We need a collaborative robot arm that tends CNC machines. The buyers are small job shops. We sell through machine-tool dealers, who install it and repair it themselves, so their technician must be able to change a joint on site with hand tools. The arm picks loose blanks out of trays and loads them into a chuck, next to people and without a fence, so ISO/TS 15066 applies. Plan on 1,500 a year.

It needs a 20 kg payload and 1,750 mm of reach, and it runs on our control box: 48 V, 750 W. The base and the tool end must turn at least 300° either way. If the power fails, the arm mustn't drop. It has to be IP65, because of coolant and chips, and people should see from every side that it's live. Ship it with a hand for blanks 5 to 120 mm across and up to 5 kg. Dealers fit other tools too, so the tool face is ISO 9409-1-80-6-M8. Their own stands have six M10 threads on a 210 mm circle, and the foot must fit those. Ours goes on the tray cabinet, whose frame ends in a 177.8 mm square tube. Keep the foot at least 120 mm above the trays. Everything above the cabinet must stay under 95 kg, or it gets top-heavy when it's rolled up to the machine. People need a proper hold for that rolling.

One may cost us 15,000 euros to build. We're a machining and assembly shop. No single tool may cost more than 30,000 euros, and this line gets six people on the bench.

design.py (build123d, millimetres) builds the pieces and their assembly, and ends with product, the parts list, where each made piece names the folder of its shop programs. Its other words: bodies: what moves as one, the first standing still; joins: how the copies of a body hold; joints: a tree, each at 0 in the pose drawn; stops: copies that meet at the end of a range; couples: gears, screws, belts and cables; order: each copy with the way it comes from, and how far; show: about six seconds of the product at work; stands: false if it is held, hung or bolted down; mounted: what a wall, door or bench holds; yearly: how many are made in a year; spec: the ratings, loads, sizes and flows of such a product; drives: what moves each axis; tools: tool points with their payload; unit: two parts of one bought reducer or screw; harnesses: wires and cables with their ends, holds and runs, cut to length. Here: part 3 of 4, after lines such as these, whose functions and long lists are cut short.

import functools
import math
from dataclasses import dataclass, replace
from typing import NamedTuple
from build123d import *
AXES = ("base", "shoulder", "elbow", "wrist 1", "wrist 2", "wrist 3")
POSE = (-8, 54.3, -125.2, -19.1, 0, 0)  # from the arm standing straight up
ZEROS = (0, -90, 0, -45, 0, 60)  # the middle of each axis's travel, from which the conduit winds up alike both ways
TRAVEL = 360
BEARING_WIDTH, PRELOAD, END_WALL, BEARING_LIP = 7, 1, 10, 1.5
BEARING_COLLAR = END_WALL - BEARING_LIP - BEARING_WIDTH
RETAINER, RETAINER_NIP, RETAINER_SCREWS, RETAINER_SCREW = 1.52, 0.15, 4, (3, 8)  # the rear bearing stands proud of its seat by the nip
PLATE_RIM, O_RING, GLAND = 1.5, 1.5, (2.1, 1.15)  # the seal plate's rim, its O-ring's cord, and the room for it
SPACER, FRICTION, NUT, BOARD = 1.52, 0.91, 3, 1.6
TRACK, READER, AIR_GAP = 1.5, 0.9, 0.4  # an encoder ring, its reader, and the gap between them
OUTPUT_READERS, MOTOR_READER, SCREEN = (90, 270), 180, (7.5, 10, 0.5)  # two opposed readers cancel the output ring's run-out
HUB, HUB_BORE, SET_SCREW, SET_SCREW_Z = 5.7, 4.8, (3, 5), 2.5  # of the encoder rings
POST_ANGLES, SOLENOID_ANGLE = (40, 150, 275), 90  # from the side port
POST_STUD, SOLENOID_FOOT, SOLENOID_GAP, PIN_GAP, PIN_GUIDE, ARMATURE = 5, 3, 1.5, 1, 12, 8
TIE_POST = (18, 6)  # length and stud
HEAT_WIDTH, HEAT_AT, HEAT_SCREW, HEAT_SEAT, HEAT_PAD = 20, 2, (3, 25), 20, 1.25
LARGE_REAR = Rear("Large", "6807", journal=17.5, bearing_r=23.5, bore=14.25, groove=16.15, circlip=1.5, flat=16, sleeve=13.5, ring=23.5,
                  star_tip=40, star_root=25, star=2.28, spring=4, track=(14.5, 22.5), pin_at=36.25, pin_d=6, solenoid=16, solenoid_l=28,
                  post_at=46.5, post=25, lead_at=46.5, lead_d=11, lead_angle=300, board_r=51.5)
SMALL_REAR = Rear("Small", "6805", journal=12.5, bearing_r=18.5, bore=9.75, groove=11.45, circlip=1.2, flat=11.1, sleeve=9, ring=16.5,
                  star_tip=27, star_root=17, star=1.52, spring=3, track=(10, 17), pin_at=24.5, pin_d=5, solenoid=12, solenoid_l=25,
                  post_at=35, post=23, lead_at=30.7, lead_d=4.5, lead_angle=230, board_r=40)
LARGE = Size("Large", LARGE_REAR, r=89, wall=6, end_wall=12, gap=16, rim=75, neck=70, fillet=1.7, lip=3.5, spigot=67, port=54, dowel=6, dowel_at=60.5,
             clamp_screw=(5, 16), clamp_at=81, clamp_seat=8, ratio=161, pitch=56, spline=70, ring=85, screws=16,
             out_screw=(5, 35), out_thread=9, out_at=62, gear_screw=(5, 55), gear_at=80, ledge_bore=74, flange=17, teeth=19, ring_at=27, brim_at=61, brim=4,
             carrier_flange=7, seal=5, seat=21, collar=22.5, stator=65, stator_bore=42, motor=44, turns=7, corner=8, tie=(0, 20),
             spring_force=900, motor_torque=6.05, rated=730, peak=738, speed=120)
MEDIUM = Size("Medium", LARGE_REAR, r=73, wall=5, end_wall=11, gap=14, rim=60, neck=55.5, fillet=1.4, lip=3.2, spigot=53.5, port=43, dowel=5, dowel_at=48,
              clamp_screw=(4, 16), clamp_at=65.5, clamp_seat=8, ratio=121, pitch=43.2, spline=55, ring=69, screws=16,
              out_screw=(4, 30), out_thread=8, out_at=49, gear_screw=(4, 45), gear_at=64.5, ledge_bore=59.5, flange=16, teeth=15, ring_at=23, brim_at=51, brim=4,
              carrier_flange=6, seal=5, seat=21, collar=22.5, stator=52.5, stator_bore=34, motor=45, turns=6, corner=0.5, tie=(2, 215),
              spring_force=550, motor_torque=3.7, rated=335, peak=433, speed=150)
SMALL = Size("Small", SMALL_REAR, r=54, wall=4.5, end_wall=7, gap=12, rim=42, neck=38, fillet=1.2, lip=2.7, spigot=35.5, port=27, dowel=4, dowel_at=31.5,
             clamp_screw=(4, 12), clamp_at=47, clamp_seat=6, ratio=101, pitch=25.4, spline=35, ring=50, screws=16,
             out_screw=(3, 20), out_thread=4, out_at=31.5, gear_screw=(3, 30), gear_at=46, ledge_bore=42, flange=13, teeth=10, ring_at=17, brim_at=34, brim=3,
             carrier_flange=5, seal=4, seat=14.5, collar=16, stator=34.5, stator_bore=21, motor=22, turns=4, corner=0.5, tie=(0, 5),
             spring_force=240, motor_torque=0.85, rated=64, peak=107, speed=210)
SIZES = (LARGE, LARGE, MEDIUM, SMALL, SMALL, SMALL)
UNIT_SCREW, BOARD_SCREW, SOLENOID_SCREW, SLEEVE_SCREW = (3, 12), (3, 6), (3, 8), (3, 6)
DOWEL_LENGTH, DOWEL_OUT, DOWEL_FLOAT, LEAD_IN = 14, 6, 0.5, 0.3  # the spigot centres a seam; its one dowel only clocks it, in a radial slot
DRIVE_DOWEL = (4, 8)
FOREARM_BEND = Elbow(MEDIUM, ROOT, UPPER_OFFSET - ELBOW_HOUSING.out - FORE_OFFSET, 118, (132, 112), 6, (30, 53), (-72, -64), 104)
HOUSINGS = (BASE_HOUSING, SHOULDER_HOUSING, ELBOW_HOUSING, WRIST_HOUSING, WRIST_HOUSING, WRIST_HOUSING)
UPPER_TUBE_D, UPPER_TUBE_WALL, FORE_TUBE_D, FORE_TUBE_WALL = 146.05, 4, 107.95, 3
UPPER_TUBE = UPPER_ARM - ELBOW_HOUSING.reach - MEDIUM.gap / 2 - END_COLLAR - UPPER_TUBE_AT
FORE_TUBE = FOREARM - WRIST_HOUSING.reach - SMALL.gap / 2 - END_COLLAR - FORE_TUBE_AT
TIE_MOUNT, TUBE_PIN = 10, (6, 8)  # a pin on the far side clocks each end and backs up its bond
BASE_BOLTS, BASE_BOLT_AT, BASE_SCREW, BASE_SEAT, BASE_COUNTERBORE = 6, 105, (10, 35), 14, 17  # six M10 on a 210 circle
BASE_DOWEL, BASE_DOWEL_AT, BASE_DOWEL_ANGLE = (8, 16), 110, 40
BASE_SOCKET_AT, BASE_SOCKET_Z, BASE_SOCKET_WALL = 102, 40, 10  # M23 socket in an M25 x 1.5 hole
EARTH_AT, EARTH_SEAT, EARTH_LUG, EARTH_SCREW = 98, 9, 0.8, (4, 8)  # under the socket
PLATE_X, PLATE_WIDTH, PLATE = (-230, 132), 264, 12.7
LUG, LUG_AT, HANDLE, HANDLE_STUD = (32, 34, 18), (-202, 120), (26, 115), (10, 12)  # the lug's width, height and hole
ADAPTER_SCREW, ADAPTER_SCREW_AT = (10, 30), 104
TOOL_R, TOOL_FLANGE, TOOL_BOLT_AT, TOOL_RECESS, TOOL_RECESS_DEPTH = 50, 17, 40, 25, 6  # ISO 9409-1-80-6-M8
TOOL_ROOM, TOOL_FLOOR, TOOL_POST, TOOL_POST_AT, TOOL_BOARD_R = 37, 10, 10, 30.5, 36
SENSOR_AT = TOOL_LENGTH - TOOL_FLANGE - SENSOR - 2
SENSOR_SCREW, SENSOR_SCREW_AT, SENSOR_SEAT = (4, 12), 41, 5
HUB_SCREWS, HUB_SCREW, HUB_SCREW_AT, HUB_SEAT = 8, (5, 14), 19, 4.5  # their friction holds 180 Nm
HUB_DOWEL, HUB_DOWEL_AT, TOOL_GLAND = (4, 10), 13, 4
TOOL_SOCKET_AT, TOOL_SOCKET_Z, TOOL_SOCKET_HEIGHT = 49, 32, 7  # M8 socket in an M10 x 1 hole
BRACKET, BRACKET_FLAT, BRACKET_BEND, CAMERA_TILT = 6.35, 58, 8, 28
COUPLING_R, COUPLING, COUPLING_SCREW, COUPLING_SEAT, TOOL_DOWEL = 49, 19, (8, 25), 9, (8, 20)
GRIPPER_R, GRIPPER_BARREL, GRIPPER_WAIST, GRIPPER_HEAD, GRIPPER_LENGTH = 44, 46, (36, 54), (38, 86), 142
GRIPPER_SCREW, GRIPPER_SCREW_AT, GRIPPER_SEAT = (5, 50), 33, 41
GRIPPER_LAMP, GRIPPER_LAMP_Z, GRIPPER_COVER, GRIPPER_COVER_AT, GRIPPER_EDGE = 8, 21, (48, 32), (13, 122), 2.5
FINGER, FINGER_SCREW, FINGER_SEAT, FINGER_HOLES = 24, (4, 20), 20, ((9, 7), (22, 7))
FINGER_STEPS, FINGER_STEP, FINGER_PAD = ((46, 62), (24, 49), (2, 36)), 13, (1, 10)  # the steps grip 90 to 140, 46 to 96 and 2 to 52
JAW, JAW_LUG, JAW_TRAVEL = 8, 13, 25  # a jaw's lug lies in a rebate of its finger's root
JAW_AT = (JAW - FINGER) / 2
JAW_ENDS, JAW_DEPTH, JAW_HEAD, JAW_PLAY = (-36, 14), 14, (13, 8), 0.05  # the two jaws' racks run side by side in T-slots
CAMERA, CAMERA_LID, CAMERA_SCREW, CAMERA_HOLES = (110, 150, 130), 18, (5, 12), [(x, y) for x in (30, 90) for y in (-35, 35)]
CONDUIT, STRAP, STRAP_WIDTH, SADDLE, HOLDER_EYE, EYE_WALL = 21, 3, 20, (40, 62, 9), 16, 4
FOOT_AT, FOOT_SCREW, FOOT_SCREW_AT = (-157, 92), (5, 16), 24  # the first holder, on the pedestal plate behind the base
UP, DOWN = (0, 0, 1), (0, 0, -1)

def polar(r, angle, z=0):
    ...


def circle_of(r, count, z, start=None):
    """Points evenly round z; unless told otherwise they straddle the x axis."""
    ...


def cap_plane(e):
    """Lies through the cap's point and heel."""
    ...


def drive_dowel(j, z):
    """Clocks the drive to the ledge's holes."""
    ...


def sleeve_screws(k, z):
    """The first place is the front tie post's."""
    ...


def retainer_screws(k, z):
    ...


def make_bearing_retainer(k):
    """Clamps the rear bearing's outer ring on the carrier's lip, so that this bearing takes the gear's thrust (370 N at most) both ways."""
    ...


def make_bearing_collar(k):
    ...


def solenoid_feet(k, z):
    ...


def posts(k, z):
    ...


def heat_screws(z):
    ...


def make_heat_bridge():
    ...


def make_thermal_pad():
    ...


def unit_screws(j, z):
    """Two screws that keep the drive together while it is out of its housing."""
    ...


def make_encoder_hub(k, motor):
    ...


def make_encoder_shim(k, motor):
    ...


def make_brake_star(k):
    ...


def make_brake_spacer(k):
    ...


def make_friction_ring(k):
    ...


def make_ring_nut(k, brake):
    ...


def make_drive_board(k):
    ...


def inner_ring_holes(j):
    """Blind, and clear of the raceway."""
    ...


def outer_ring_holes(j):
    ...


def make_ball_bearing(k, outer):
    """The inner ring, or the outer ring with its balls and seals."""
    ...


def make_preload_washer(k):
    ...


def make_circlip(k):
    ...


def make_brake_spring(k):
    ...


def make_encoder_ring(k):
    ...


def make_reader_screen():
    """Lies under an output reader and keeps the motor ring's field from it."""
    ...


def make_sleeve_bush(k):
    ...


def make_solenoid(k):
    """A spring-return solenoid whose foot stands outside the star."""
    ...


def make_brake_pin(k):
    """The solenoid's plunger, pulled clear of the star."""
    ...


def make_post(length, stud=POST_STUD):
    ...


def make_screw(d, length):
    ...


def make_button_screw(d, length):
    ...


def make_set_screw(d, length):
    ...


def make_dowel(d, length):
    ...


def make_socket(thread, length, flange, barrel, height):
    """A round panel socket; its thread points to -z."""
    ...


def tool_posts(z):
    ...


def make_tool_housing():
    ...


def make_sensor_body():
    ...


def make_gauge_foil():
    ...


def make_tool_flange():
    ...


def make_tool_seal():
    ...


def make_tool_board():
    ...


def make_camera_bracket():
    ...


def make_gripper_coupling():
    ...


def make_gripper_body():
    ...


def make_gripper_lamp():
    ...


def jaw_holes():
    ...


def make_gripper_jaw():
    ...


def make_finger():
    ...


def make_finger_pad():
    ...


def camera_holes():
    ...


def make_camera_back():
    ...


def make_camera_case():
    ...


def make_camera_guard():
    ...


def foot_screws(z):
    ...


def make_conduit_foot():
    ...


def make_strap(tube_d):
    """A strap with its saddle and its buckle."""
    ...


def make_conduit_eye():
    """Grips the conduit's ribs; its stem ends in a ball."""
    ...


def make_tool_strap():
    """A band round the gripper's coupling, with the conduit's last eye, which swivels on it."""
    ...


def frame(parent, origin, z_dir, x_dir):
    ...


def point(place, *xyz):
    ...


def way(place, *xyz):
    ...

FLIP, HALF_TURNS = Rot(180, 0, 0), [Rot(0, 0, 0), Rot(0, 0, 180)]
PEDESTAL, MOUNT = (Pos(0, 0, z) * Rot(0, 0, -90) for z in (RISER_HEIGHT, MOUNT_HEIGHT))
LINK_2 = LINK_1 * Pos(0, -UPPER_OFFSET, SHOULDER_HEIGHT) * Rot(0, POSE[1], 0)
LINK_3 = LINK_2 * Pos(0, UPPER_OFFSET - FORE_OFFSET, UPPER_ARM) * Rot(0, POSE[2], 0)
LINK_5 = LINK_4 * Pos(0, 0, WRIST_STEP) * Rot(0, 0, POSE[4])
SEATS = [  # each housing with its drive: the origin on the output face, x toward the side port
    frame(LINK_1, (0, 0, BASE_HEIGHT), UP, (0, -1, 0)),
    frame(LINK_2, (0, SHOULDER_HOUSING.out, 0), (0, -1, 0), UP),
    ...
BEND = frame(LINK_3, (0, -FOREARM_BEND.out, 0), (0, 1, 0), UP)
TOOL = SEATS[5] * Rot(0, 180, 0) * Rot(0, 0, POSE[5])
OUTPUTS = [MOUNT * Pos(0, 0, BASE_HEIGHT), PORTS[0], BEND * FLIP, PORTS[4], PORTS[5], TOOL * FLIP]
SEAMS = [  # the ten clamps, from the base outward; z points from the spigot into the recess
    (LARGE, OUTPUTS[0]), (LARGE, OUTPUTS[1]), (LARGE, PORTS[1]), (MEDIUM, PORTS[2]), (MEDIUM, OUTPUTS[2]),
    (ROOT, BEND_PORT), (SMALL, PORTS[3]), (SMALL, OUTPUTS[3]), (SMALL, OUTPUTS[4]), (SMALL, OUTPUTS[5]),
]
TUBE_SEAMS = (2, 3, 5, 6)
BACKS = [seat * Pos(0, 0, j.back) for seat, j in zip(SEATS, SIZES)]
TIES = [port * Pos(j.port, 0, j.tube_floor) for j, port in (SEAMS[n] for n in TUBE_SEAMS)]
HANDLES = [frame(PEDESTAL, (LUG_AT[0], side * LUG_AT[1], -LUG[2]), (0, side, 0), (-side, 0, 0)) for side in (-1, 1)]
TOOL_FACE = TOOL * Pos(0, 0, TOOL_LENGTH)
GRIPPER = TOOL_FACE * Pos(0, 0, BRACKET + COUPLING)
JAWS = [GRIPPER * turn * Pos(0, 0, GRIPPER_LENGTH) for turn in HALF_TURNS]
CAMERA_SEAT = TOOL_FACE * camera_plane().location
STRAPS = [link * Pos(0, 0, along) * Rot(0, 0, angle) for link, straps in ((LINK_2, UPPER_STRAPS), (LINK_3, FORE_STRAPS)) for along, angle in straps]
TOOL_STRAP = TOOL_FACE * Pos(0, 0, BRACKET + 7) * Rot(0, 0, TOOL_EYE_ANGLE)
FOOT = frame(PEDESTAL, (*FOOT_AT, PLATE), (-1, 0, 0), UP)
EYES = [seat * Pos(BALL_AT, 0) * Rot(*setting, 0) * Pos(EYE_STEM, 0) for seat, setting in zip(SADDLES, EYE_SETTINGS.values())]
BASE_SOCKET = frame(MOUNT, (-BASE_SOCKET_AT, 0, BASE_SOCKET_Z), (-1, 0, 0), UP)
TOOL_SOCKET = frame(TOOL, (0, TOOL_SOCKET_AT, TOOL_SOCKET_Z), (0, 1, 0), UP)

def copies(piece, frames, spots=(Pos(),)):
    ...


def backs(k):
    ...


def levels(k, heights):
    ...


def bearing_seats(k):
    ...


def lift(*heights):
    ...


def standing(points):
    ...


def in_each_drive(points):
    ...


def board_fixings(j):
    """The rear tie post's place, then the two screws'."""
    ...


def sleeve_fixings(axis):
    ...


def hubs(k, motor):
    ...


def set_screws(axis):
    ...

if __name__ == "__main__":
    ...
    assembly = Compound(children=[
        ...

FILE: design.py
        *copies(make_encoder_hub(LARGE_REAR, True), hubs(LARGE_REAR, True)),  # Large motor encoder hub
        *copies(make_encoder_ring(LARGE_REAR), hubs(LARGE_REAR, True), lift(HUB)),  # Large motor encoder ring
        *copies(make_encoder_shim(LARGE_REAR, False), hubs(LARGE_REAR, False), lift(HUB)),  # Large output encoder shim
        *copies(make_encoder_hub(LARGE_REAR, False), hubs(LARGE_REAR, False)),  # Large output encoder hub
        *copies(make_encoder_ring(LARGE_REAR), hubs(LARGE_REAR, False), lift(HUB)),  # Large output encoder ring
        *copies(make_sleeve_bush(LARGE_REAR), hubs(LARGE_REAR, False), [FLIP]),  # Large sleeve bush
        *copies(make_post(LARGE_REAR.post), backs(LARGE_REAR), standing(posts(LARGE_REAR, 0))),  # Large board post
        *copies(make_drive_board(LARGE_REAR), backs(LARGE_REAR), lift(LARGE_REAR.post)),  # Large drive board
        *copies(make_heat_bridge(), backs(LARGE_REAR)),  # Heat bridge
        *copies(make_screw(*HEAT_SCREW), backs(LARGE_REAR), standing(heat_screws(HEAT_SEAT))),  # Heat bridge screw
        *copies(make_thermal_pad(), backs(LARGE_REAR)),  # Thermal pad
        *copies(make_ball_bearing(SMALL_REAR, False), bearing_seats(SMALL_REAR)),  # Small ball bearing inner ring
        *copies(make_ball_bearing(SMALL_REAR, True), bearing_seats(SMALL_REAR)),  # Small ball bearing outer ring
        *copies(make_preload_washer(SMALL_REAR), levels(SMALL_REAR, lambda j: [j.front_bearing - PRELOAD])),  # Small preload washer
        *copies(make_ring_nut(SMALL_REAR, False), levels(SMALL_REAR, lambda j: [j.cam_face - NUT])),  # Small generator nut
        *copies(make_bearing_retainer(SMALL_REAR), backs(SMALL_REAR), lift(-BEARING_COLLAR)),  # Small bearing retainer
        *copies(make_bearing_collar(SMALL_REAR), backs(SMALL_REAR), lift(-BEARING_COLLAR)),  # Small bearing collar
        *copies(make_circlip(SMALL_REAR), backs(SMALL_REAR)),  # Small circlip
        *copies(make_brake_spacer(SMALL_REAR), backs(SMALL_REAR), lift(SMALL_REAR.circlip, SMALL_REAR.spring_at - SPACER)),  # Small brake spacer
        *copies(make_friction_ring(SMALL_REAR), backs(SMALL_REAR), lift(SMALL_REAR.star_at - FRICTION, SMALL_REAR.star_top)),  # Small friction ring
        *copies(make_brake_star(SMALL_REAR), backs(SMALL_REAR), lift(SMALL_REAR.star_at)),  # Small brake star
        *copies(make_brake_spring(SMALL_REAR), backs(SMALL_REAR), lift(SMALL_REAR.spring_at)),  # Small brake spring
        *copies(make_ring_nut(SMALL_REAR, True), backs(SMALL_REAR), lift(SMALL_REAR.nut_at)),  # Small brake nut
        *copies(make_solenoid(SMALL_REAR), backs(SMALL_REAR), [Rot(0, 0, SOLENOID_ANGLE)]),  # Small solenoid
        *copies(make_brake_pin(SMALL_REAR), backs(SMALL_REAR), standing([polar(SMALL_REAR.pin_at, SOLENOID_ANGLE, SMALL_REAR.star_top + PIN_GAP)])),  # Small brake pin
        *copies(make_encoder_shim(SMALL_REAR, True), backs(SMALL_REAR), lift(SMALL_REAR.shaft_end)),  # Small motor encoder shim
        *copies(make_encoder_hub(SMALL_REAR, True), hubs(SMALL_REAR, True)),  # Small motor encoder hub
        *copies(make_encoder_ring(SMALL_REAR), hubs(SMALL_REAR, True), lift(HUB)),  # Small motor encoder ring
        *copies(make_encoder_shim(SMALL_REAR, False), hubs(SMALL_REAR, False), lift(HUB)),  # Small output encoder shim
        *copies(make_encoder_hub(SMALL_REAR, False), hubs(SMALL_REAR, False)),  # Small output encoder hub
        *copies(make_encoder_ring(SMALL_REAR), hubs(SMALL_REAR, False), lift(HUB)),  # Small output encoder ring
        *copies(make_sleeve_bush(SMALL_REAR), hubs(SMALL_REAR, False), [FLIP]),  # Small sleeve bush
        *copies(make_post(SMALL_REAR.post), backs(SMALL_REAR), standing(posts(SMALL_REAR, 0))),  # Small board post
        *copies(make_drive_board(SMALL_REAR), backs(SMALL_REAR), lift(SMALL_REAR.post)),  # Small drive board
        *copies(make_screw(*UNIT_SCREW), in_each_drive(lambda j: unit_screws(j, j.unit_seat))),  # Unit screw
        *copies(make_button_screw(*RETAINER_SCREW), in_each_drive(lambda j: retainer_screws(j.rear, j.back - BEARING_COLLAR + RETAINER))),  # Retainer screw
        *copies(make_screw(*SOLENOID_SCREW), in_each_drive(lambda j: solenoid_feet(j.rear, j.back + SOLENOID_FOOT))),  # Solenoid screw
        *copies(make_screw(*BOARD_SCREW), in_each_drive(lambda j: board_fixings(j)[1:])),  # Board screw
        *copies(make_post(*TIE_POST), in_each_drive(lambda j: board_fixings(j)[:1])),  # Rear tie post
        *copies(make_screw(*SLEEVE_SCREW), [place for axis in range(6) for place in sleeve_fixings(axis)[1:]]),  # Sleeve screw
        *copies(make_post(*TIE_POST), [sleeve_fixings(axis)[0] for axis in range(6)]),  # Front tie post
        *copies(make_set_screw(*SET_SCREW), [place for axis in range(6) for place in set_screws(axis)]),  # Set screw
        *copies(make_reader_screen(), [back * Rot(0, 0, a) * Pos(j.rear.reader_at, 0, j.rear.post) for back, j in zip(BACKS, SIZES) for a in OUTPUT_READERS]),  # Reader screen
        *copies(make_dowel(*DRIVE_DOWEL), in_each_drive(lambda j: drive_dowel(j, j.ledge - DRIVE_DOWEL[1] / 2))),  # Drive dowel
        TOOL * make_tool_housing(),  # Tool housing-1
        *copies(make_post(TOOL_POST), [TOOL], standing(tool_posts(TOOL_FLOOR))),  # Tool board post
        TOOL * Pos(0, 0, TOOL_FLOOR + TOOL_POST) * make_tool_board(),  # Tool board-1
        *copies(make_screw(*BOARD_SCREW), [TOOL], standing(tool_posts(TOOL_FLOOR + TOOL_POST + BOARD))),  # Tool board screw
        TOOL_SOCKET * make_socket(10, TOOL_SOCKET_AT - TOOL_ROOM, 14, 10, TOOL_SOCKET_HEIGHT),  # Tool socket-1
        TOOL * Pos(0, 0, SENSOR_AT) * make_sensor_body(),  # Sensor body-1
        TOOL * Pos(0, 0, SENSOR_AT) * make_gauge_foil(),  # Gauge foil-1
        *copies(make_screw(*SENSOR_SCREW), [TOOL], standing(circle_of(SENSOR_SCREW_AT, 8, SENSOR_AT + SENSOR_SEAT))),  # Sensor screw
        TOOL_FACE * Pos(0, 0, -TOOL_FLANGE) * make_tool_flange(),  # Tool flange-1
        TOOL_FACE * Pos(HUB_DOWEL_AT, 0, -HUB_DOWEL[1] / 2 - TOOL_FLANGE) * make_dowel(*HUB_DOWEL),  # Hub dowel-1
        TOOL_FACE * Pos(0, 0, -TOOL_FLANGE - TOOL_GLAND) * make_tool_seal(),  # Tool seal-1
        *copies(make_screw(*HUB_SCREW), [TOOL_FACE], standing(circle_of(HUB_SCREW_AT, HUB_SCREWS, HUB_SEAT - TOOL_FLANGE))),  # Hub screw
        TOOL_FACE * Pos(TOOL_BOLT_AT, 0, -8) * make_dowel(*TOOL_DOWEL),  # Tool dowel-1
        TOOL_FACE * make_camera_bracket(),  # Camera bracket-1
        TOOL_FACE * Pos(0, 0, BRACKET) * make_gripper_coupling(),  # Gripper coupling-1
        *copies(make_screw(*COUPLING_SCREW), [TOOL_FACE], standing(circle_of(TOOL_BOLT_AT, 6, BRACKET + COUPLING_SEAT))),  # Coupling screw
        GRIPPER * make_gripper_body(),  # Gripper body-1
        frame(GRIPPER, (-GRIPPER_R, 0, GRIPPER_LAMP_Z), (-1, 0, 0), UP) * make_gripper_lamp(),  # Gripper lamp-1
        *copies(make_screw(*GRIPPER_SCREW), [GRIPPER], standing(circle_of(GRIPPER_SCREW_AT, 4, GRIPPER_SEAT))),  # Gripper screw
        *copies(make_gripper_jaw(), JAWS),  # Gripper jaw
        *copies(make_finger(), JAWS, [Plane.YZ.offset(-FINGER / 2).location]),  # Finger
        *copies(make_finger_pad(), JAWS, [Pos(0, y, z - FINGER_PAD[1] / 2) * Rot(90, 0, 0) for y, z in FINGER_STEPS]),  # Finger pad
        *copies(make_screw(*FINGER_SCREW), JAWS, [Pos(FINGER_SEAT - FINGER / 2, y, z) * Rot(0, 90, 0) for y, z in FINGER_HOLES]),  # Finger screw
        CAMERA_SEAT * make_camera_back(),  # Camera back-1
        CAMERA_SEAT * make_camera_case(),  # Camera case-1
        CAMERA_SEAT * make_camera_guard(),  # Camera guard-1
        *copies(make_screw(*CAMERA_SCREW), [CAMERA_SEAT], [Pos(x, y, -BRACKET) * FLIP for x, y in CAMERA_HOLES]),  # Camera screw
        *copies(make_strap(UPPER_TUBE_D), STRAPS[:2]),  # Upper arm strap
        *copies(make_strap(FORE_TUBE_D), STRAPS[2:]),  # Forearm strap
        FOOT * make_conduit_foot(),  # Conduit foot-1
        *copies(make_screw(*FOOT_SCREW), [PEDESTAL], standing(foot_screws(PLATE + SADDLE[2]))),  # Foot screw
        *copies(make_conduit_eye(), EYES),  # Conduit eye
        TOOL_STRAP * make_tool_strap(),  # Tool strap-1
    ])


# ================================================================ pieces
ALUMINIUM, STRONG_ALUMINIUM, ALLOY_STEEL = "aluminium 6061-T6", "aluminium 7075-T6", "alloy steel 42CrMo4"
CAST = "aluminium A356"  # castings are treated to T6 before machining
GREY, BLUE, BRIGHT = "#77756f paint", "#93b2d0 plastic", "aluminium"
GRAMS = {  # of the drives' bought parts: large, medium, small
    "circular spline": (760, 390, 125), "flexspline": (300, 210, 85), "wave generator": (820, 350, 65),
    "roller bearing inner ring": (930, 490, 130), "roller bearing outer ring": (1790, 1100, 480), "stator": (1900, 1330, 290), "rotor": (860, 510, 75),
}
BEARING_GRAMS = {"6807": (11, 18), "6805": (8, 14)}


def made(name, material, finish, **more):
    return {name: {"folder": name.lower().replace(" ", "_"), "material": material, "finish": finish, **more}}


def bought(name, what, material, finish, grams, **more):
    return {name: {"bought": what, "material": material, "finish": finish, "grams": grams, **more}}


def screw(name, size):
    return {name: {"bought": f"ISO4762 M{size[0]}x{size[1]}", "finish": "zinc steel"}}


def dowel(name, size):
    return {name: {"bought": f"ISO2338 {size[0]}x{size[1]}"}}


def thread(male, d, pitch, low, high):
    return {"male": male, "d": d, "pitch": pitch, "from": [0, 0, low], "to": [0, 0, high]}


def tapped(h):
    return [{"male": False, "d": h.d, "pitch": h.pitch, "from": list(p), "to": list(Vector(p) + Vector(h.way) * h.depth)} for p in h.mouths]


def post(name, length, stud=POST_STUD):
    return bought(name, f"hexagon spacer M3 x {length}, male and female", "brass", "brass", round(length / 5),
                  threads=[thread(True, 3, 0.5, 0, -stud), thread(False, 3, 0.5, length, length - 6)])


def size_pieces(j):
    n, column = j.name, (LARGE, MEDIUM, SMALL).index(j)
    part = lambda piece, what, finish="steel", **more: bought(f"{n} {piece}", what, "steel", finish, GRAMS[piece][column], **more)
    gear = f"strain wave reducer set to the maker's drawing, hat type, pitch diameter {2 * j.pitch:g}, {j.teeth} wide, ratio {j.ratio - 1}, with face seals"
    rollers = f"crossed roller bearing for a hat gear, {2 * j.ring} outside"
    motor = f"frameless brushless motor {2 * j.stator:g} x {j.motor}, 48 V, {j.motor_torque} Nm"
    spring = f"nested wave spring for a {2 * j.rear.stack:g} shaft, free height {j.rear.spring + 1}, {j.spring_force} N at {j.rear.spring}"
    flange = (ALLOY_STEEL, "blackened steel") if j is LARGE else (STRONG_ALUMINIUM, BRIGHT)  # light where the shoulder lifts it
    seal = lambda piece, r: bought(f"{n} {piece}", f"radial lip seal {2 * r:g} x {2 * r + 10:g} x {j.seal}", "rubber NBR", "black rubber", round(r / 4))
    return {
        **made(f"{n} output flange", *flange), **made(f"{n} stator carrier", ALUMINIUM, BRIGHT),
        **made(f"{n} motor shaft", ALLOY_STEEL, "steel", threads=[thread(True, 2 * j.rear.stack, 1, j.back + j.rear.nut_at + NUT, j.back + j.rear.spring_at),
                                                                  thread(True, 2 * j.rear.cam_thread, 1, j.cam_face - NUT, j.cam_face)]),
        **made(f"{n} seal plate", ALUMINIUM, BRIGHT), **made(f"{n} cable sleeve", ALUMINIUM, BRIGHT),
        f"{n} O-ring": {"bought": f"ORING {2 * j.plate_r:g}x{O_RING}", "material": "rubber NBR"},
        **made(f"{n} clamp half", *((STRONG_ALUMINIUM, BRIGHT) if j is SMALL else ("steel C45", "blackened steel"))), **made(f"{n} seal band", "rubber NBR", "black rubber"),
        **part("circular spline", gear), **part("flexspline", gear), **part("wave generator", gear),
        **part("roller bearing inner ring", rollers, threads=tapped(inner_ring_holes(j))),
        **part("roller bearing outer ring", rollers, threads=tapped(outer_ring_holes(j))),
        **part("stator", motor, "copper"), **part("rotor", motor), **seal("output seal", j.spline), **seal("shaft seal", j.collar),
        **screw(f"{n} output screw", j.out_screw), **screw(f"{n} gear screw", j.gear_screw), **screw(f"{n} clamp screw", j.clamp_screw),
        **dowel(f"{n} dowel", (j.dowel, DOWEL_LENGTH)), **bought(f"{n} brake spring", spring, "spring steel", "steel", round(j.spring_force / 80)),
    }


def rear_pieces(k):
    n, d = k.name, round(2 * k.stack)
    bearing = f"ball bearing {k.bearing}-2RS, {2 * k.journal:g} x {2 * k.bearing_r:g} x {BEARING_WIDTH}"
    solenoid = f"spring-return solenoid 48 V 3 W, locking pin {k.pin_d} of 58 HRC in a hardened guide, stroke {k.stroke}"
    encoder = f"absolute magnetic encoder ring {2 * k.track[0]:g} x {2 * k.track[1]:g} x {TRACK}, nonius tracks of 32 and 31 pole pairs on a steel back"
    inner, outer = BEARING_GRAMS[k.bearing]
    return {
        **made(f"{n} brake star", "steel C45", "blackened steel"), **made(f"{n} brake spacer", "stainless steel 304", "stainless steel"),
        **made(f"{n} friction ring", "phosphor bronze", "bronze"), **made(f"{n} drive board", "FR4", "green plastic"),
        **made(f"{n} brake nut", "free-cutting steel 11SMnPb30", "blackened steel", threads=[thread(False, d, 1, 0, NUT)]),
        **made(f"{n} generator nut", "free-cutting steel 11SMnPb30", "blackened steel", threads=[thread(False, 2 * k.cam_thread, 1, 0, NUT)]),
        **made(f"{n} bearing retainer", "stainless steel 304", "stainless steel"), **made(f"{n} bearing collar", "free-cutting steel 11SMnPb30", "blackened steel"),
        **made(f"{n} motor encoder shim", "brass C260", "brass"), **made(f"{n} output encoder shim", "brass C260", "brass"),
        **made(f"{n} motor encoder hub", ALUMINIUM, BRIGHT), **made(f"{n} output encoder hub", ALUMINIUM, BRIGHT),
        **bought(f"{n} ball bearing inner ring", bearing, "steel", "steel", inner), **bought(f"{n} ball bearing outer ring", bearing, "steel", "steel", outer),
        **bought(f"{n} preload washer", f"wave washer for a {2 * k.bearing_r:g} bore, free height {2.5 * PRELOAD:g}", "spring steel", "steel", 1),
        **bought(f"{n} circlip", f"circlip DIN 471 {d} x {k.circlip}", "spring steel", "blackened steel", 3, flexible=True),
        **bought(f"{n} solenoid", solenoid, "steel", "zinc steel", 3 * k.solenoid), **bought(f"{n} brake pin", solenoid, "steel", "steel", k.pin_d),
        **bought(f"{n} motor encoder ring", encoder, "steel", "dark grey plastic", round(k.ring / 3)),
        **bought(f"{n} output encoder ring", encoder, "steel", "dark grey plastic", round(k.ring / 3)),
        **bought(f"{n} sleeve bush", f"push-in cable bush for a {2 * k.sleeve_bore:g} hole", "PA6", "white plastic", 0.5),
        **post(f"{n} board post", k.post),
    }


GRIPPER_UNIT, CAMERA_UNIT = "parallel gripper with servo motor, stroke 50, 24 V, 185 N", "3D smart camera 48 V (PoE) 12 W in a protective case"
HOLDER_UNIT = "clip for 21 mm conduit on a lockable ball joint, with a strap or a screw-on foot"
PIECES = {
    **made("Riser", "mild steel S235", "#9c9994 paint"), **made("Pedestal plate", "mild steel S235", "#9c9994 paint"), **made("Adapter plate", ALUMINIUM, BRIGHT),
    **made("Handle lug", "mild steel S235", "#9c9994 paint"),
    **bought("Handle", "fixed handle {} x {} with a stud M{} x {}".format(*HANDLE, *HANDLE_STUD), "PA6", "black plastic", 75, threads=[thread(True, 10, 1.5, 0, -HANDLE_STUD[1])]),
    **made("Base", CAST, BRIGHT), **made("LED board", "FR4", "white plastic"), **made("Light ring", "PC", "#a8ffd8 plastic"),
    **made("Base housing", CAST, GREY), **made("Shoulder housing", CAST, GREY), **made("Elbow housing", CAST, GREY),
    **made("Forearm bend", CAST, GREY), **made("Wrist housing", CAST, GREY),
    **made("Base cap", "PC-ABS", BLUE), **made("Shoulder cap", "PC-ABS", BLUE), **made("Elbow cap", "PC-ABS", BLUE),
    **made("Forearm cap", "PC-ABS", BLUE), **made("Wrist cap", "PC-ABS", BLUE),
    **made("Upper arm flare", ALUMINIUM, BRIGHT), **made("Upper arm tube", ALUMINIUM, BRIGHT), **made("Upper arm end", ALUMINIUM, BRIGHT),
    **made("Forearm tube", ALUMINIUM, BRIGHT), **made("Forearm root", ALUMINIUM, BRIGHT), **made("Forearm end", ALUMINIUM, BRIGHT), **dowel("Tube pin", TUBE_PIN),
    **size_pieces(LARGE), **size_pieces(MEDIUM), **size_pieces(SMALL), **rear_pieces(LARGE_REAR), **rear_pieces(SMALL_REAR),
    **made("Tool housing", ALUMINIUM, BRIGHT), **made("Tool board", "FR4", "green plastic"), **made("Sensor body", STRONG_ALUMINIUM, BRIGHT),
    **made("Tool flange", ALUMINIUM, BRIGHT), **made("Camera bracket", "aluminium 5052-H32", BRIGHT), **made("Gripper coupling", ALUMINIUM, BRIGHT),
    **made("Finger", ALUMINIUM, BRIGHT), **made("Finger pad", "rubber NBR", "grey rubber"), **post("Tool board post", TOOL_POST),
    **post("Front tie post", *TIE_POST), **post("Rear tie post", *TIE_POST), **screw("Sleeve screw", SLEEVE_SCREW), **dowel("Drive dowel", DRIVE_DOWEL),
    "Set screw": {"bought": "ISO4026 M{}x{}".format(*SET_SCREW)}, "Retainer screw": {"bought": "ISO7380 M{}x{}".format(*RETAINER_SCREW), "finish": "zinc steel"},
    **bought("Reader screen", "self-adhesive ferrite sheet {} x {} x {}".format(*SCREEN), "ferrite", "black plastic", 0.2),
    **bought("Base socket", "M23 hybrid panel socket with seal and leads, 4 poles of 28 A, earth and 8 signal poles", "brass", "black plastic", 70,
             threads=[thread(True, 25, 1.5, 0, -BASE_SOCKET_WALL)]),
    **bought("Tool socket", "M8 panel socket with seal and leads, 8 poles", "brass", "nickel", 9, threads=[thread(True, 10, 1, 0, TOOL_ROOM - TOOL_SOCKET_AT)]),
    **bought("Gauge foil", "strain gauge foil, eight half bridges of 1 kilohm, with leads", "polyimide", "orange plastic", 1),
    **bought("Gripper body", GRIPPER_UNIT, "aluminium", "black paint", 1150), **bought("Gripper lamp", GRIPPER_UNIT, "PC", "#4a5cff plastic", 0.2),
    **bought("Gripper jaw", GRIPPER_UNIT, "aluminium", BRIGHT, 30, threads=tapped(jaw_holes())),
    **bought("Camera back", CAMERA_UNIT, "aluminium", "light grey paint", 400, threads=tapped(camera_holes())),
    **bought("Camera case", CAMERA_UNIT, "ABS", "#2f6488 plastic", 800), **bought("Camera guard", CAMERA_UNIT, "aluminium", "grey paint", 35),
    **bought("Upper arm strap", HOLDER_UNIT, "PA6", "black plastic", 62),
    **bought("Forearm strap", HOLDER_UNIT, "PA6", "black plastic", 52),
    **bought("Conduit foot", HOLDER_UNIT, "PA6", "black plastic", 25), **screw("Foot screw", FOOT_SCREW), **bought("Conduit eye", HOLDER_UNIT, "PA6", "black plastic", 8),
    **bought("Tool strap", "strap clip with conduit holder, for a 98 flange", "PA6", "black plastic", 20),

    **made("Heat bridge", "aluminium 6063-T6", BRIGHT), **screw("Heat bridge screw", HEAT_SCREW), **made("Base cover", "aluminium 5052-H32", BRIGHT),
    **bought("Thermal pad", f"self-adhesive thermal pad {HEAT_WIDTH} x {HEAT_WIDTH} x {HEAT_PAD}, 3 W/mK", "silicone", "grey rubber", 1.5),
    **made("Tool seal", "silicone", "black rubber"), **dowel("Hub dowel", HUB_DOWEL),
    **bought("Tie mount", "adhesive cable tie mount", "PA6", "white plastic", 0.4),
    **screw("Earth screw", EARTH_SCREW),
    **screw("Adapter screw", ADAPTER_SCREW), **screw("Base screw", BASE_SCREW), **screw("Unit screw", UNIT_SCREW), **screw("Solenoid screw", SOLENOID_SCREW),
    **screw("Board screw", BOARD_SCREW), **screw("Tool board screw", BOARD_SCREW), **screw("Sensor screw", SENSOR_SCREW), **screw("Hub screw", HUB_SCREW),
    **screw("Coupling screw", COUPLING_SCREW), **screw("Gripper screw", GRIPPER_SCREW), **screw("Finger screw", FINGER_SCREW),
    **screw("Camera screw", CAMERA_SCREW), **dowel("Base dowel", BASE_DOWEL), **dowel("Tool dowel", TOOL_DOWEL),
}


# ================================================================ bodies, joins, joints
def numbered(name, count, before=0):
    return [f"{name}-{before * count + n + 1}" for n in range(count)]


def all_of(axis, piece, count):
    """The copies of a piece in one drive."""
    j = SIZES[axis]
    if piece in PIECES:
        return numbered(piece, count, axis)
    if f"Medium {piece}" in PIECES:
        return numbered(f"{j.name} {piece}", count, SIZES[:axis].count(j))
    return numbered(f"{j.rear.name} {piece}", count, sum(size.rear is j.rear for size in SIZES[:axis]))


def one(axis, piece):
    return all_of(axis, piece, 1)[0]


def at_seam(seam, piece, count):
    j = SEAMS[seam][0]
    return numbered(f"{j.name} {piece}", count, sum(size.name == j.name for size, _ in SEAMS[:seam]))


def rings(axis, side):
    """The front and the rear ball bearing's inner or outer ring."""
    return all_of(axis, f"ball bearing {side} ring", 2)


LINKS = ("stand", "link 1", "upper arm", "forearm", "link 4", "link 5", "tool")
HOUSING_COPIES = ["Base housing-1", "Shoulder housing-1", "Elbow housing-1", *numbered("Wrist housing", 3)]
CAP_COPIES = [name.replace("housing", "cap") for name in HOUSING_COPIES]
OUTWARD = (1, 1, -1, -1, -1, -1)  # on axes 1 and 2 the housing turns, on the others the output
SENSE = (1, -1, -1, 1, -1, -1)  # each axis's way along its drive
HOUSING_LINKS = [LINKS[axis + (sense > 0)] for axis, sense in enumerate(OUTWARD)]
RIMS = [  # at each clamp: the piece with the spigot and dowel, and the piece with the recess
    ("Base-1", one(0, "output flange")), ("Base housing-1", one(1, "output flange")), ("Shoulder housing-1", "Upper arm flare-1"),
    ("Elbow housing-1", "Upper arm end-1"), ("Forearm bend-1", one(2, "output flange")), ("Forearm bend-1", "Forearm root-1"),
    ("Wrist housing-1", "Forearm end-1"), ("Wrist housing-2", one(3, "output flange")), ("Wrist housing-3", one(4, "output flange")),
    ("Tool housing-1", one(5, "output flange")),
]


def heat_path(axis):
    pieces = (("Heat bridge", 1), ("Heat bridge screw", 2), ("Thermal pad", 1))
    return [all_of(axis, *piece) for piece in pieces if SIZES[axis].rear is LARGE_REAR]


def housing_side(axis):
    pieces = ("roller bearing outer ring", "output seal", "flexspline", "seal plate", "shaft seal", "stator", "stator carrier", "bearing retainer", "solenoid", "drive board",
              "O-ring", "Rear tie post", "Drive dowel")
    return [HOUSING_COPIES[axis], CAP_COPIES[axis], *(one(axis, piece) for piece in pieces), rings(axis, "outer")[1], *all_of(axis, "gear screw", SIZES[axis].screws),
            *all_of(axis, "board post", 3), *all_of(axis, "Board screw", 2), *all_of(axis, "Unit screw", 2), *all_of(axis, "Solenoid screw", 2),
            *all_of(axis, "Retainer screw", RETAINER_SCREWS), *all_of(axis, "Reader screen", 2), *(name for names in heat_path(axis) for name in names)]


def output_side(axis):
    pieces = ("output flange", "circular spline", "roller bearing inner ring", "cable sleeve", "sleeve bush", "output encoder hub", "output encoder ring",
              "output encoder shim", "preload washer", "Front tie post")
    return [*(one(axis, piece) for piece in pieces), rings(axis, "outer")[0], *all_of(axis, "output screw", SIZES[axis].screws),
            *all_of(axis, "Sleeve screw", 2), all_of(axis, "Set screw", 3)[2]]


def rotor_side(axis):
    pieces = ("motor shaft", "wave generator", "generator nut", "rotor", "bearing collar", "circlip", "brake star", "brake spring", "brake nut",
              "motor encoder shim", "motor encoder hub", "motor encoder ring")
    return [*(one(axis, piece) for piece in pieces), *rings(axis, "inner"), *all_of(axis, "brake spacer", 2), *all_of(axis, "friction ring", 2), *all_of(axis, "Set screw", 3)[:2]]


def clamps(*numbers):
    return [name for seam in numbers for piece, count in (("clamp half", 2), ("clamp screw", 2), ("dowel", 1), ("seal band", 1)) for name in at_seam(seam, piece, count)]


BODIES = {
    "stand": ["Riser-1", "Base-1", *output_side(0), *clamps(0)],
    "link 1": [*housing_side(0), *output_side(1), *clamps(1)],
    "upper arm": [*housing_side(1), *housing_side(2), *clamps(2, 3), "Upper arm flare-1", "Upper arm tube-1", "Upper arm end-1", *numbered("Upper arm strap", 2),
                  "Conduit eye-2", "Conduit eye-3", *numbered("Tie mount", 2), *numbered("Tube pin", 2)],
    "forearm": [*output_side(2), *housing_side(3), *clamps(4, 5, 6), "Forearm bend-1", "Forearm cap-1", "Forearm tube-1", "Forearm root-1", "Forearm end-1", *numbered("Forearm strap", 2),
                "Conduit eye-4", "Conduit eye-5", *numbered("Tie mount", 2, 1), *numbered("Tube pin", 2, 1)],
    "link 4": [*output_side(3), *housing_side(4), *clamps(7)],
    "link 5": [*output_side(4), *housing_side(5), *clamps(8)],
    "tool": [*output_side(5), *clamps(9), "Tool housing-1", *numbered("Tool board post", 3), "Tool board-1", *numbered("Tool board screw", 3), "Tool socket-1",
             "Sensor body-1", "Gauge foil-1", *numbered("Sensor screw", 8), "Tool flange-1", *numbered("Hub screw", HUB_SCREWS), "Tool dowel-1", "Camera bracket-1",
             "Gripper coupling-1", *numbered("Coupling screw", 6), "Gripper body-1", "Gripper lamp-1", *numbered("Gripper screw", 4),
             "Camera back-1", "Camera case-1", "Camera guard-1", *numbered("Camera screw", 4), "Tool strap-1", "Hub dowel-1", "Tool seal-1"],
    **{f"finger {n + 1}": [f"Gripper jaw-{n + 1}", f"Finger-{n + 1}", *numbered("Finger pad", 3, n), *numbered("Finger screw", 2, n)] for n in range(2)},
    **{f"{name} rotor": rotor_side(axis) for axis, name in enumerate(AXES)},
    **{f"{name} brake pin": [one(axis, "brake pin")] for axis, name in enumerate(AXES)},
}


def drive_joins(axis):
    pairs = [("rotor", "motor shaft", "glue"), ("stator", "stator carrier", "glue"),
             ("shaft seal", "seal plate", "press"), ("output seal", "roller bearing outer ring", "press"),
             ("output encoder ring", "output encoder hub", "glue"), ("motor encoder ring", "motor encoder hub", "glue"),
             ("sleeve bush", "cable sleeve", "press"), ("Drive dowel", "stator carrier", "press"), ("circlip", "motor shaft", "snap")]
    return [*([one(axis, a), one(axis, b), how] for a, b, how in pairs), *([inner, one(axis, "motor shaft"), "press"] for inner in rings(axis, "inner")),
            *([screen, one(axis, "drive board"), "glue"] for screen in all_of(axis, "Reader screen", 2)),
            [CAP_COPIES[axis], HOUSING_COPIES[axis], "glue"]]  # the bond shuts the holes of the pegs, which only locate


def clamp_joins(seam):
    halves = at_seam(seam, "clamp half", 2)
    return [*([piece, held, "clamp"] for piece in halves for held in RIMS[seam]), *([pin, RIMS[seam][0], "press"] for pin in at_seam(seam, "dowel", 1))]


JOINS = [
    *(["Pedestal plate-1", piece, "weld"] for piece in ("Riser-1", *numbered("Handle lug", 2))),  # MIG fillets
    *([pin, "Adapter plate-1", "press"] for pin in numbered("Base dowel", 2)), ["LED board-1", "Base-1", "glue"],
    *(["Light ring-1", piece, "glue"] for piece in ("Base-1", "LED board-1")),  # one bead seals the ring on the base and round the board's rim
    ["Base cover-1", "Base-1", "glue"], ["Hub dowel-1", "Sensor body-1", "press"],
    *([pad, bridge, "glue"] for pad, bridge in zip(numbered("Thermal pad", 3), numbered("Heat bridge", 3))),
    ["Upper arm flare-1", "Upper arm tube-1", "glue"], ["Upper arm end-1", "Upper arm tube-1", "glue"],
    *([end, "Forearm tube-1", "glue"] for end in ("Forearm root-1", "Forearm end-1")), ["Forearm cap-1", "Forearm bend-1", "glue"],
    *([pin, RIMS[seam][1], "press"] for pin, seam in zip(numbered("Tube pin", 4), TUBE_SEAMS)),
    *([pad, f"Finger-{n + 1}", "glue"] for n in range(2) for pad in numbered("Finger pad", 3, n)),
    *([mount, RIMS[seam][1], "glue"] for mount, seam in zip(numbered("Tie mount", 4), TUBE_SEAMS)),
    ["Gauge foil-1", "Sensor body-1", "glue"], ["Tool dowel-1", "Tool flange-1", "press"], ["Tool strap-1", "Gripper coupling-1", "clamp"],
    *([strap, f"{link} tube-1", "clamp"] for link in ("Upper arm", "Forearm") for strap in numbered(f"{link} strap", 2)),
    *(join for axis in range(6) for join in drive_joins(axis)), *(join for seam in range(len(SEAMS)) for join in clamp_joins(seam)),
]


def axis_joints(axis):
    """The ranges are the controller's; beyond about 160 degrees from straight, the elbow folds the wrist against the base."""
    name, seat, k = AXES[axis], SEATS[axis], SIZES[axis].rear
    line = {"at": point(seat, 0, 0, SIZES[axis].race_at), "axis": way(seat, 0, 0, SENSE[axis])}
    return [{"name": name, "type": "hinge", "on": LINKS[axis], "moves": LINKS[axis + 1], **line, "range": [ZEROS[axis] - POSE[axis] + end for end in (-TRAVEL, TRAVEL)]},
            {"name": f"{name} rotor", "type": "hinge", "on": HOUSING_LINKS[axis], "moves": f"{name} rotor", **line},
            {"name": f"{name} brake", "type": "slide", "on": HOUSING_LINKS[axis], "moves": f"{name} brake pin", "range": [0, k.stroke],
             "at": point(BACKS[axis], *polar(k.pin_at, SOLENOID_ANGLE, k.post / 2)), "axis": way(seat, *DOWN), "holds_by": [one(axis, "solenoid"), one(axis, "brake pin")]}]


JOINTS = [
    *(joint for axis in range(6) for joint in axis_joints(axis)),
    *({"name": f"finger {n + 1}", "type": "slide", "on": "tool", "moves": f"finger {n + 1}", "at": point(jaw, JAW_AT, sum(JAW_ENDS) / 2, -JAW_DEPTH / 2), "axis": way(jaw, 0, 1, 0),
       "range": [0, JAW_TRAVEL]} for n, jaw in enumerate(JAWS)),
]


# ================================================================ order of assembly
def put(names, place=None, side=UP, travel=60):
    step = {"put": [names] if isinstance(names, str) else names}
    return {**step, "from": way(place, *side), "travel": travel} if place else step


def group(name, *steps):
    return {"group": name, "steps": list(steps)}


def joint_group(axis):
    """The drive is built as one unit, slid into its housing and screwed to the ledge."""
    name, j, seat = AXES[axis], SIZES[axis], SEATS[axis]
    piece = functools.partial(one, axis)
    front = lambda names: put(names, seat, DOWN, j.back + 50)
    back = lambda names: put(names, seat, UP, j.back + 50)
    bearings = [list(pair) for pair in zip(rings(axis, "inner"), rings(axis, "outer"))]
    spacers, frictions = all_of(axis, "brake spacer", 2), all_of(axis, "friction ring", 2)
    brake = [spacers[0], frictions[0], piece("brake star"), frictions[1], spacers[1], piece("brake spring"), piece("brake nut")]
    locks = [put(screw, place, UP, 12) for screw, place in zip(all_of(axis, "Set screw", 3), set_screws(axis))]
    return [
        group(f"{name} seal", put(piece("seal plate")), front(piece("shaft seal"))),
        group(f"{name} shaft", put(piece("motor shaft")), back(piece("rotor"))),
        # The shaft is pressed into the rear bearing while its inner ring is backed. A mandrel in the shaft's bore keeps the rotor off the stator until the flange is on.
        group(f"{name} motor", put(piece("stator carrier")), back(piece("Drive dowel")), front(piece("stator")), back(bearings[1]), back(piece("bearing retainer")),
              back(all_of(axis, "Retainer screw", RETAINER_SCREWS)), front(f"@{name} shaft"), back(piece("bearing collar")), back(piece("circlip"))),
        group(f"{name} motor encoder", put(piece("motor encoder hub")), back(piece("motor encoder ring"))),
        group(f"{name} output encoder", put(piece("output encoder hub")), front(piece("output encoder ring")), locks[2]),
        group(f"{name} board", put(piece("drive board")), front(all_of(axis, "Reader screen", 2))),
        group(f"{name} drive", put([piece("roller bearing outer ring"), piece("roller bearing inner ring")]), front(piece("circular spline")), front(piece("output seal")),
              back(piece("flexspline")), back(f"@{name} seal"), back(piece("O-ring")), back(f"@{name} motor"), back(all_of(axis, "Unit screw", 2)),
              # The wave generator goes in at the flexspline's open, toothed end, the only one that can go oval.
              front(piece("wave generator")), front(piece("generator nut")), front(bearings[0]), front(piece("preload washer")),
              front(piece("output flange")), front(all_of(axis, "output screw", j.screws)), *map(back, brake),
              # The motor's shim is chosen by gauging the ring against the posts, and the reader against the board.
              back(all_of(axis, "board post", 3)), back(piece("motor encoder shim")), back(f"@{name} motor encoder"), *locks[:2],
              back([piece("solenoid"), piece("brake pin")]), back(all_of(axis, "Solenoid screw", 2)),
              *map(back, heat_path(axis)), back(f"@{name} board"), back(all_of(axis, "Board screw", 2)),
              front(piece("cable sleeve")), front(all_of(axis, "Sleeve screw", 2)), front(piece("Front tie post")),
              # The output's shim is chosen by gauging the sleeve's shoulder against the readers.
              back(piece("output encoder shim")), back(f"@{name} output encoder"), back(piece("Rear tie post")), back(piece("sleeve bush"))),
        group(f"{name} joint", put(HOUSING_COPIES[axis]), front(f"@{name} drive"), front(all_of(axis, "gear screw", j.screws)),
              put(CAP_COPIES[axis], seat * cap_plane(HOUSINGS[axis]).location), *pinned(HOUSING_COPIES[axis])),
    ]


def pinned(copy):
    return [put(at_seam(seam, "dowel", 1), SEAMS[seam][1], UP, 20) for seam, (spigot, _) in enumerate(RIMS) if spigot == copy]


def clamped(seam, name, side):
    """The next piece goes on its spigot and dowel, the clamp is closed, and the band is stretched over it."""
    place, halves, screws = SEAMS[seam][1], at_seam(seam, "clamp half", 2), at_seam(seam, "clamp screw", 2)
    return [put(name, place, side, 40), *(put(piece, place * turn, (0, 1, 0), 100) for pair in (halves, screws) for piece, turn in zip(pair, HALF_TURNS)),
            {"put": at_seam(seam, "seal band", 1), "in_place": "opened"}]  # a closed ring that waits on the housing and is pulled over the clamp


ORDER = [
    put("Riser-1"), put("Pedestal plate-1", MOUNT),
    *(put(f"{name}-{n + 1}", place) for name in ("Handle lug", "Handle") for n, place in enumerate(HANDLES)),
    put("Adapter plate-1", MOUNT), put(numbered("Adapter screw", 4), MOUNT), put(numbered("Base dowel", 2), MOUNT),
    put(["Conduit foot-1", "Conduit eye-1"], MOUNT), put(numbered("Foot screw", 2), MOUNT),
    group("foot", put("Base-1"), put("Base socket-1", BASE_SOCKET), put("Earth screw-1", MOUNT, DOWN), put("LED board-1", MOUNT), put("Light ring-1", MOUNT),
          put("Base cover-1", MOUNT, DOWN), *pinned("Base-1")),
    put("@foot", MOUNT), put(numbered("Base screw", BASE_BOLTS), MOUNT, UP, 130),
    *joint_group(0), *clamped(0, "@base joint", UP),
    *joint_group(1), *clamped(1, "@shoulder joint", UP),
    *(group(f"tube end {n + 1}", put(RIMS[seam][1]), put(f"Tie mount-{n + 1}", TIES[n], UP, 120)) for n, seam in enumerate(TUBE_SEAMS)),
    group("upper tube", put("Upper arm tube-1"), put("@tube end 1", LINK_2, DOWN), put("@tube end 2", LINK_2), put(numbered("Tube pin", 2), LINK_2, (0, 1, 0))),
    *clamped(2, "@upper tube", UP),
    *(put([f"Upper arm strap-{n}", f"Conduit eye-{n + 1}"], LINK_2, UP, UPPER_TUBE + 60) for n in (1, 2)),  # straps are wrapped and buckled, not slid on
    *joint_group(2), *clamped(3, "@elbow joint", DOWN),
    group("bend", put("Forearm bend-1"), put("Forearm cap-1", BEND * cap_plane(FOREARM_BEND).location), *pinned("Forearm bend-1")), *clamped(4, "@bend", DOWN),
    group("fore tube", put("Forearm tube-1"), put("@tube end 3", LINK_3, DOWN), put("@tube end 4", LINK_3), put(numbered("Tube pin", 2, 1), LINK_3, (0, 1, 0))),
    *clamped(5, "@fore tube", UP),
    *(put([f"Forearm strap-{n}", f"Conduit eye-{n + 3}"], LINK_3, UP, FORE_TUBE) for n in (1, 2)),
    *joint_group(3), *clamped(6, "@wrist 1 joint", DOWN),
    *joint_group(4), *clamped(7, "@wrist 2 joint", DOWN),
    *joint_group(5), *clamped(8, "@wrist 3 joint", DOWN),
    group("sensor", put("Sensor body-1"), put("Hub dowel-1", TOOL), put("Gauge foil-1", TOOL, DOWN)),
    group("tool end", put("Tool housing-1"), *pinned("Tool housing-1"), put(numbered("Tool board post", 3), TOOL), put("Tool board-1", TOOL),
          put(numbered("Tool board screw", 3), TOOL), put("Tool socket-1", TOOL_SOCKET)),
    *clamped(9, "@tool end", DOWN),
    put("@sensor", TOOL), put(numbered("Sensor screw", 8), TOOL), put("Tool seal-1", TOOL),
    put("Tool flange-1", TOOL), put(numbered("Hub screw", HUB_SCREWS), TOOL), put("Tool dowel-1", TOOL),
    group("camera", put(["Camera back-1", "Camera case-1", "Camera guard-1"]), put("Camera bracket-1", CAMERA_SEAT, DOWN), put(numbered("Camera screw", 4), CAMERA_SEAT, DOWN)),
    put("@camera", TOOL), put("Gripper coupling-1", TOOL), put(numbered("Coupling screw", 6), TOOL), put("Tool strap-1", TOOL, UP, 30),
    put(["Gripper body-1", "Gripper lamp-1", *numbered("Gripper jaw", 2)], TOOL), put(numbered("Gripper screw", 4), TOOL, UP, 170),
    *(group(f"padded finger {n + 1}", put(f"Finger-{n + 1}"), put(numbered("Finger pad", 3, n), jaw, (0, -1, 0))) for n, jaw in enumerate(JAWS)),
    *(step for n, jaw in enumerate(JAWS) for step in (put(f"@padded finger {n + 1}", jaw), put(numbered("Finger screw", 2, n), jaw, (1, 0, 0), 30))),
]

# ================================================================ wiring
BUS, TOOL_BUS = ("+48V", "+48V", "BUS_A", "HOLD", "GND", "GND", "BUS_B", "EARTH"), ("+48V", "GND", "BUS_A", "BUS_B", "EARTH")
PAIR = {"BUS_A": "white", "BUS_B": "orange"}
PHASES = ("U", "V", "W")
FUSED = (3, 6)  # the thinner wires to wrist 1 and to the tool start behind a fuse that resets by itself
TOOL_NETS = ("AI2", "AI3", "DI1", "DI0", "+24V", "DO1", "DO0", "GND")
GRIPPER_CORES = (("+24V", "grey", 0.6), ("GND", "red", 0.6), ("DO0", "blue", 0.01), ("DO1", "pink", 0.01), ("DI0", "yellow", 0.01))  # supply, close, open, gripped
GAUGE_NETS = ("+3V3", *(f"G{n}" for n in range(1, 9)), "GND")
BUS_AMPS, MOTOR_AMPS = (16, 16, 16, 10, 10, 10, 0.7), (36, 36, 22, 5.7, 5.7, 5.7)
LEAD_LENGTHS = {"Large": (110, 30), "Small": (73, 30)}  # motor, brake


def end_at(copy, by, place, at, out, row=(0, 1, 0), **more):
    return {"on": copy, "by": by, "at": point(place, *at), "out": way(place, *out), "row": way(place, *row), **more}


def plug(axis, ref, **more):
    return {"board": one(axis, "drive board") if axis < 6 else "Tool board-1", "ref": ref, **more}


def drive_leads(axis):
    """The leads that motor and solenoid come with."""
    k, back, after = SIZES[axis].rear, BACKS[axis], one(axis, "sleeve bush")
    lead, coil = (back * Rot(0, 0, angle) for angle in (k.lead_angle, SOLENOID_ANGLE))
    gauge, each, spread = ("AWG12", 2, 3) if k is LARGE_REAR else ("AWG20", 1, 0.9)  # the large plug takes two wires for each phase
    root = lead * Pos(k.lead_at, 0, -END_WALL - 2)
    pins = {str(n): point(root, *p) for n, p in enumerate(circle_of(spread, 3 * each, 0), 1)}
    return [{"name": f"{AXES[axis]} motor", "after": after,
             "ends": {"motor": end_at(one(axis, "stator"), "lead", root, (0, 0, 0), UP, pins=pins), "board": plug(axis, "J3", fitted_in_place=True)},
             "runs": [["motor", LEAD_LENGTHS[k.name][0], point(lead, k.lead_at, 0, k.post + 12), "board"]],
             "wires": [[phase, f"motor.{n}", f"board.{n}", f"{gauge} PTFE {colour}", MOTOR_AMPS[axis] / each]
                       for n, (phase, colour) in enumerate([*zip(PHASES, ("brown", "black", "grey"))] * each, 1)]},
            {"name": f"{AXES[axis]} brake", "after": after,
             "ends": {"coil": end_at(one(axis, "solenoid"), "lead", coil, (k.pin_at, k.solenoid / 4, k.star_top + SOLENOID_GAP + k.solenoid_l), UP, pitch=2), "board": plug(axis, "J4")},
             "runs": [["coil", LEAD_LENGTHS[k.name][1], "board"]],
             "wires": [["COIL", "coil.1", "board.1", "AWG26 PTFE red", 0.1], ["BRAKE", "coil.2", "board.2", "AWG26 PTFE blue", 0.1]]}]


def bus_wires(axis, fused):
    """Supply, brake rail, earth and RS-485 pair on their way to this axis's board; the drives take two wires for each pole.
    The pair has no jacket here, so that it bears the joints' twist: a full turn changes its lay of 15 by a tenth."""
    nets, gauge = (BUS, "AWG18") if axis < 3 else (BUS, "AWG20") if axis < 6 else (TOOL_BUS, "AWG26")
    amps = BUS_AMPS[axis] / nets.count("GND")
    kinds = {"+48V": (gauge, "red", amps), "GND": (gauge, "black", amps), "HOLD": ("AWG26", "violet", 0.8), "EARTH": ("AWG22" if axis < 6 else gauge, "green-yellow", 0.1),
             **{net: ("AWG26", f"twisted pair {colour}", 0.05) for net, colour in PAIR.items()}}
    return [["FUSED>+48V" if fused and net == "+48V" else net, f"a.{pin}", f"b.{pin}", "{} PTFE flex {}".format(*kinds[net]), kinds[net][2]] for pin, net in enumerate(nets, 1)]


def bus(name, axis, after, a, b, run, **holds):
    return {"name": name, "after": after, "ends": {"a": a, "b": b}, "holds": holds, "runs": [["a", *run, "b"]], "wires": bus_wires(axis, a.get("ref") == "J5")}


def tube_bus(name, axis, a, b, lengths):
    """Sleeved along the tube, with loose tails that reach out of its ends. On this long run beside the supply the pair is screened, and its screen carries the earth."""
    near = 2 * (axis - 2)
    runs = [["a", lengths[0], "near"], {"via": ["near", lengths[1], "far"], "cover": "braid"}, ["far", lengths[2], "b"]]
    harness, cores = bus(name, axis, f"@tube end {near + 2}", a, b, [], near=tube_tie(near), far=tube_tie(near + 1)), {**PAIR, "EARTH": "screen"}
    cable = {"kind": "2x0.14 screened twisted pair PTFE", "d": 2.3, "from": "a", "to": "b", "cores": [[net, *[str(BUS.index(net) + 1)] * 2, colour, 0.05] for net, colour in cores.items()]}
    return {**harness, "runs": runs, "wires": [wire for wire in harness["wires"] if wire[0] not in cores], "cables": [cable]}


def bus_in(axis, **more):
    return plug(axis, "J1", keyed="white housing", **more)


def bus_out(axis, **more):
    return plug(axis, "J5" if axis + 1 in FUSED else "J2", keyed="black housing", **more)


def inline(name, side, mates):
    """One half of the plug pair that is closed by hand at a seam, before its clamp."""
    body, kind, place, at, along = INLINE[name]
    return {"body": body, "by": kind, "at": point(place, *at), "out": way(place, *(side * v for v in along)), "row": way(place, *UP), "mates": mates}


def tube_tie(n):
    return {"tie": f"Tie mount-{n + 1}", "at": point(TIES[n], -2.8, 0, TIE_MOUNT / 2), "along": way(TIES[n], *UP)}


def through(axis, board, tail, rear_leg, front_leg):
    """A drive's own harness. It is tied on both sides of the joint, so that only the loose wires between the ties twist."""
    j, (n, heading) = SIZES[axis], SIZES[axis].tie
    k, off, high = j.rear, 5.5, TIE_POST[0] - 3
    rear = BACKS[axis] * Pos(*posts(k, k.post + BOARD + high)[n]) * Rot(0, 0, heading)
    front = OUTPUTS[axis] * Pos(*sleeve_screws(k, -high / 2)[0])
    holds = {"rear": {"tie": one(axis, "Rear tie post"), "at": point(rear, 0, -off, 0), "along": way(rear, 1, 0, 0)},
             "front": {"tie": one(axis, "Front tie post"), "at": point(front, off, 0, 0), "along": way(front, *UP)}}
    run = [rear_leg, "rear", TWIST_LENGTHS[j.name], *led(SEATS[axis], (0, 0, j.back + k.sleeve_end), (0, 0, 25)), "front", front_leg]
    return bus(f"{AXES[axis]} bus", axis + (OUTWARD[axis] < 0), one(axis, "sleeve bush"), board(axis, fitted_in_place=True), tail, run, **holds)


def wrist_inlet(axis):
    """The wrists' inlets face their side ports."""
    return bus_in(axis, out=way(SEATS[axis], 1, 0, 0))


def eye(copy, place):
    return {"by": copy, "at": point(place, 0, 0, 0), "along": way(place, *UP)}


def led(place, *points):
    return [point(place, *p) for p in points]


CONDUIT_TAIL = [440, *led(PEDESTAL, (-160, 30, -50), (-170, 140, -50), (-180, 180, -5))]  # up from the table, under the plate and round its edge
CONDUIT_SPANS = (446, 412, 92)  # along the upper arm, along the forearm, and on to the camera
CONDUIT_LOOPS = {
    "base": [1660, *led(MOUNT, (-190, -35, 140), (-275, -15, 315), (-270, 170, 355), (-145, 250, 220), (-5, 160, 105), (120, 0, 95), (165, -185, 175))],
    "elbow": [950, *led(LINK_3, (-130, -290, -90), (-55, -325, -175), (55, -300, -220), (135, -230, -175), (160, -160, -75), (140, -105, 30), (110, -65, 140))],
    "wrist": [1190, *led(LINK_5, (45, 45, -360), (40, -60, -430), (25, -150, -510), (-30, -235, -575), (-135, -285, -555), (-185, -275, -450), (-180, -220, -340),
                                 (-170, -145, -240), (-155, -80, -140))],
}
TWIST_LENGTHS = {"Large": 240, "Medium": 230, "Small": 162}
INLINE = {  # the link, the plugs, and where and along what they lie
    "base": ("stand", "Mini-Fit 2x4", MOUNT, (0, 35, 45), (1, 0, 0)),
    "link 1": ("link 1", "Mini-Fit 2x4", SEATS[0], (95, 0, 160), (0, 1, 0)),
    "shoulder": ("upper arm", "Mini-Fit 2x4", SEATS[1], (95, 0, 160), (0, 1, 0)),
    "elbow": ("upper arm", "Mini-Fit 2x4", SEATS[2], (62, 0, 160), (0, -1, 0)),
    "forearm": ("forearm", "Micro-Fit 2x4", BEND, (65, 0, FOREARM_BEND.out - 10), (1, 0, 0)),
}

# 48 V, 16 A at most: from the control box, which is left out, through the base socket and from board to board.
#   The box holds the 16 A fuse, the two contactors that the stop button opens, and a resistor that takes the braking energy.
#   Top speed and peak torque aren't given together: the box slows the path so that the arm stays within 750 W and the wrists within 480 W.
# HOLD, 48 V behind a 1 A fuse and two contacts of its own in the box: the six solenoids hang on this rail alone, and no motor can feed it.
#   The stop button brakes by the motors first; after 0.5 s at most both rails open and the pins drop. Within the speed curve the arm stands by then;
#   after a power cut or a drive's fault the pins drop at speed, and the stars slip.
#   A solenoid can't draw a pin that a star leans on (123 N at the shoulder): the motor always takes the weight first and turns the star off the pin.
#   To free a person, the box's hold-to-run button therefore closes both rails; the chosen joint unlocks so, bears its own weight and follows a hand slowly.
#   With no power, or a dead drive, a hoist pulls the link through its brake's slip torque, or holds it while its clamp is opened.
# EARTH: from the socket to a lug in the base, and with the bus to a plated screw hole of each board, so that no stray current passes a bearing.
#   The 48 V supply floats, so this wire carries no fault current.
# Each drive board: a DRV8353 and six transistors for its motor (J3), and two processors, each with its own 3.3 V, transceiver, output reader and
#   transistor in the solenoid's lead (J4). Both read the currents, and either one stops the bridge and drops the pin. The RS-485 pair runs with the supply (J1 in, J2 out).
#   Each plug that carries the pair has a TVS array beside it, on the tool board too.
#   The motors take 36, 28 and 9.4 A at peak torque. No fuse in the closed housings is ever changed: an electronic one of 12 A guards
#   the wrists' wires (J5), and self-resetting ones the tool's wires (J5, 1.1 A) and each brake (0.14 A).
# Light ring: 48 V, 40 mA, switched by the box, on two more poles of the base socket.
# Gripper: 24 V, 0.6 A and three signals from the tool socket, so that its cable crosses no joint.
HARNESSES = [
    *(harness for axis in range(6) for harness in drive_leads(axis)),
    bus("base lead", 0, "Base socket-1", end_at("Base socket-1", "lead", BASE_SOCKET, (0, 0, -BASE_SOCKET_WALL), DOWN, pitch=2.5), inline("base", -1, "base bus.b"), [125]),
    through(0, bus_in, inline("base", 1, "base lead.b"), 50, 110),
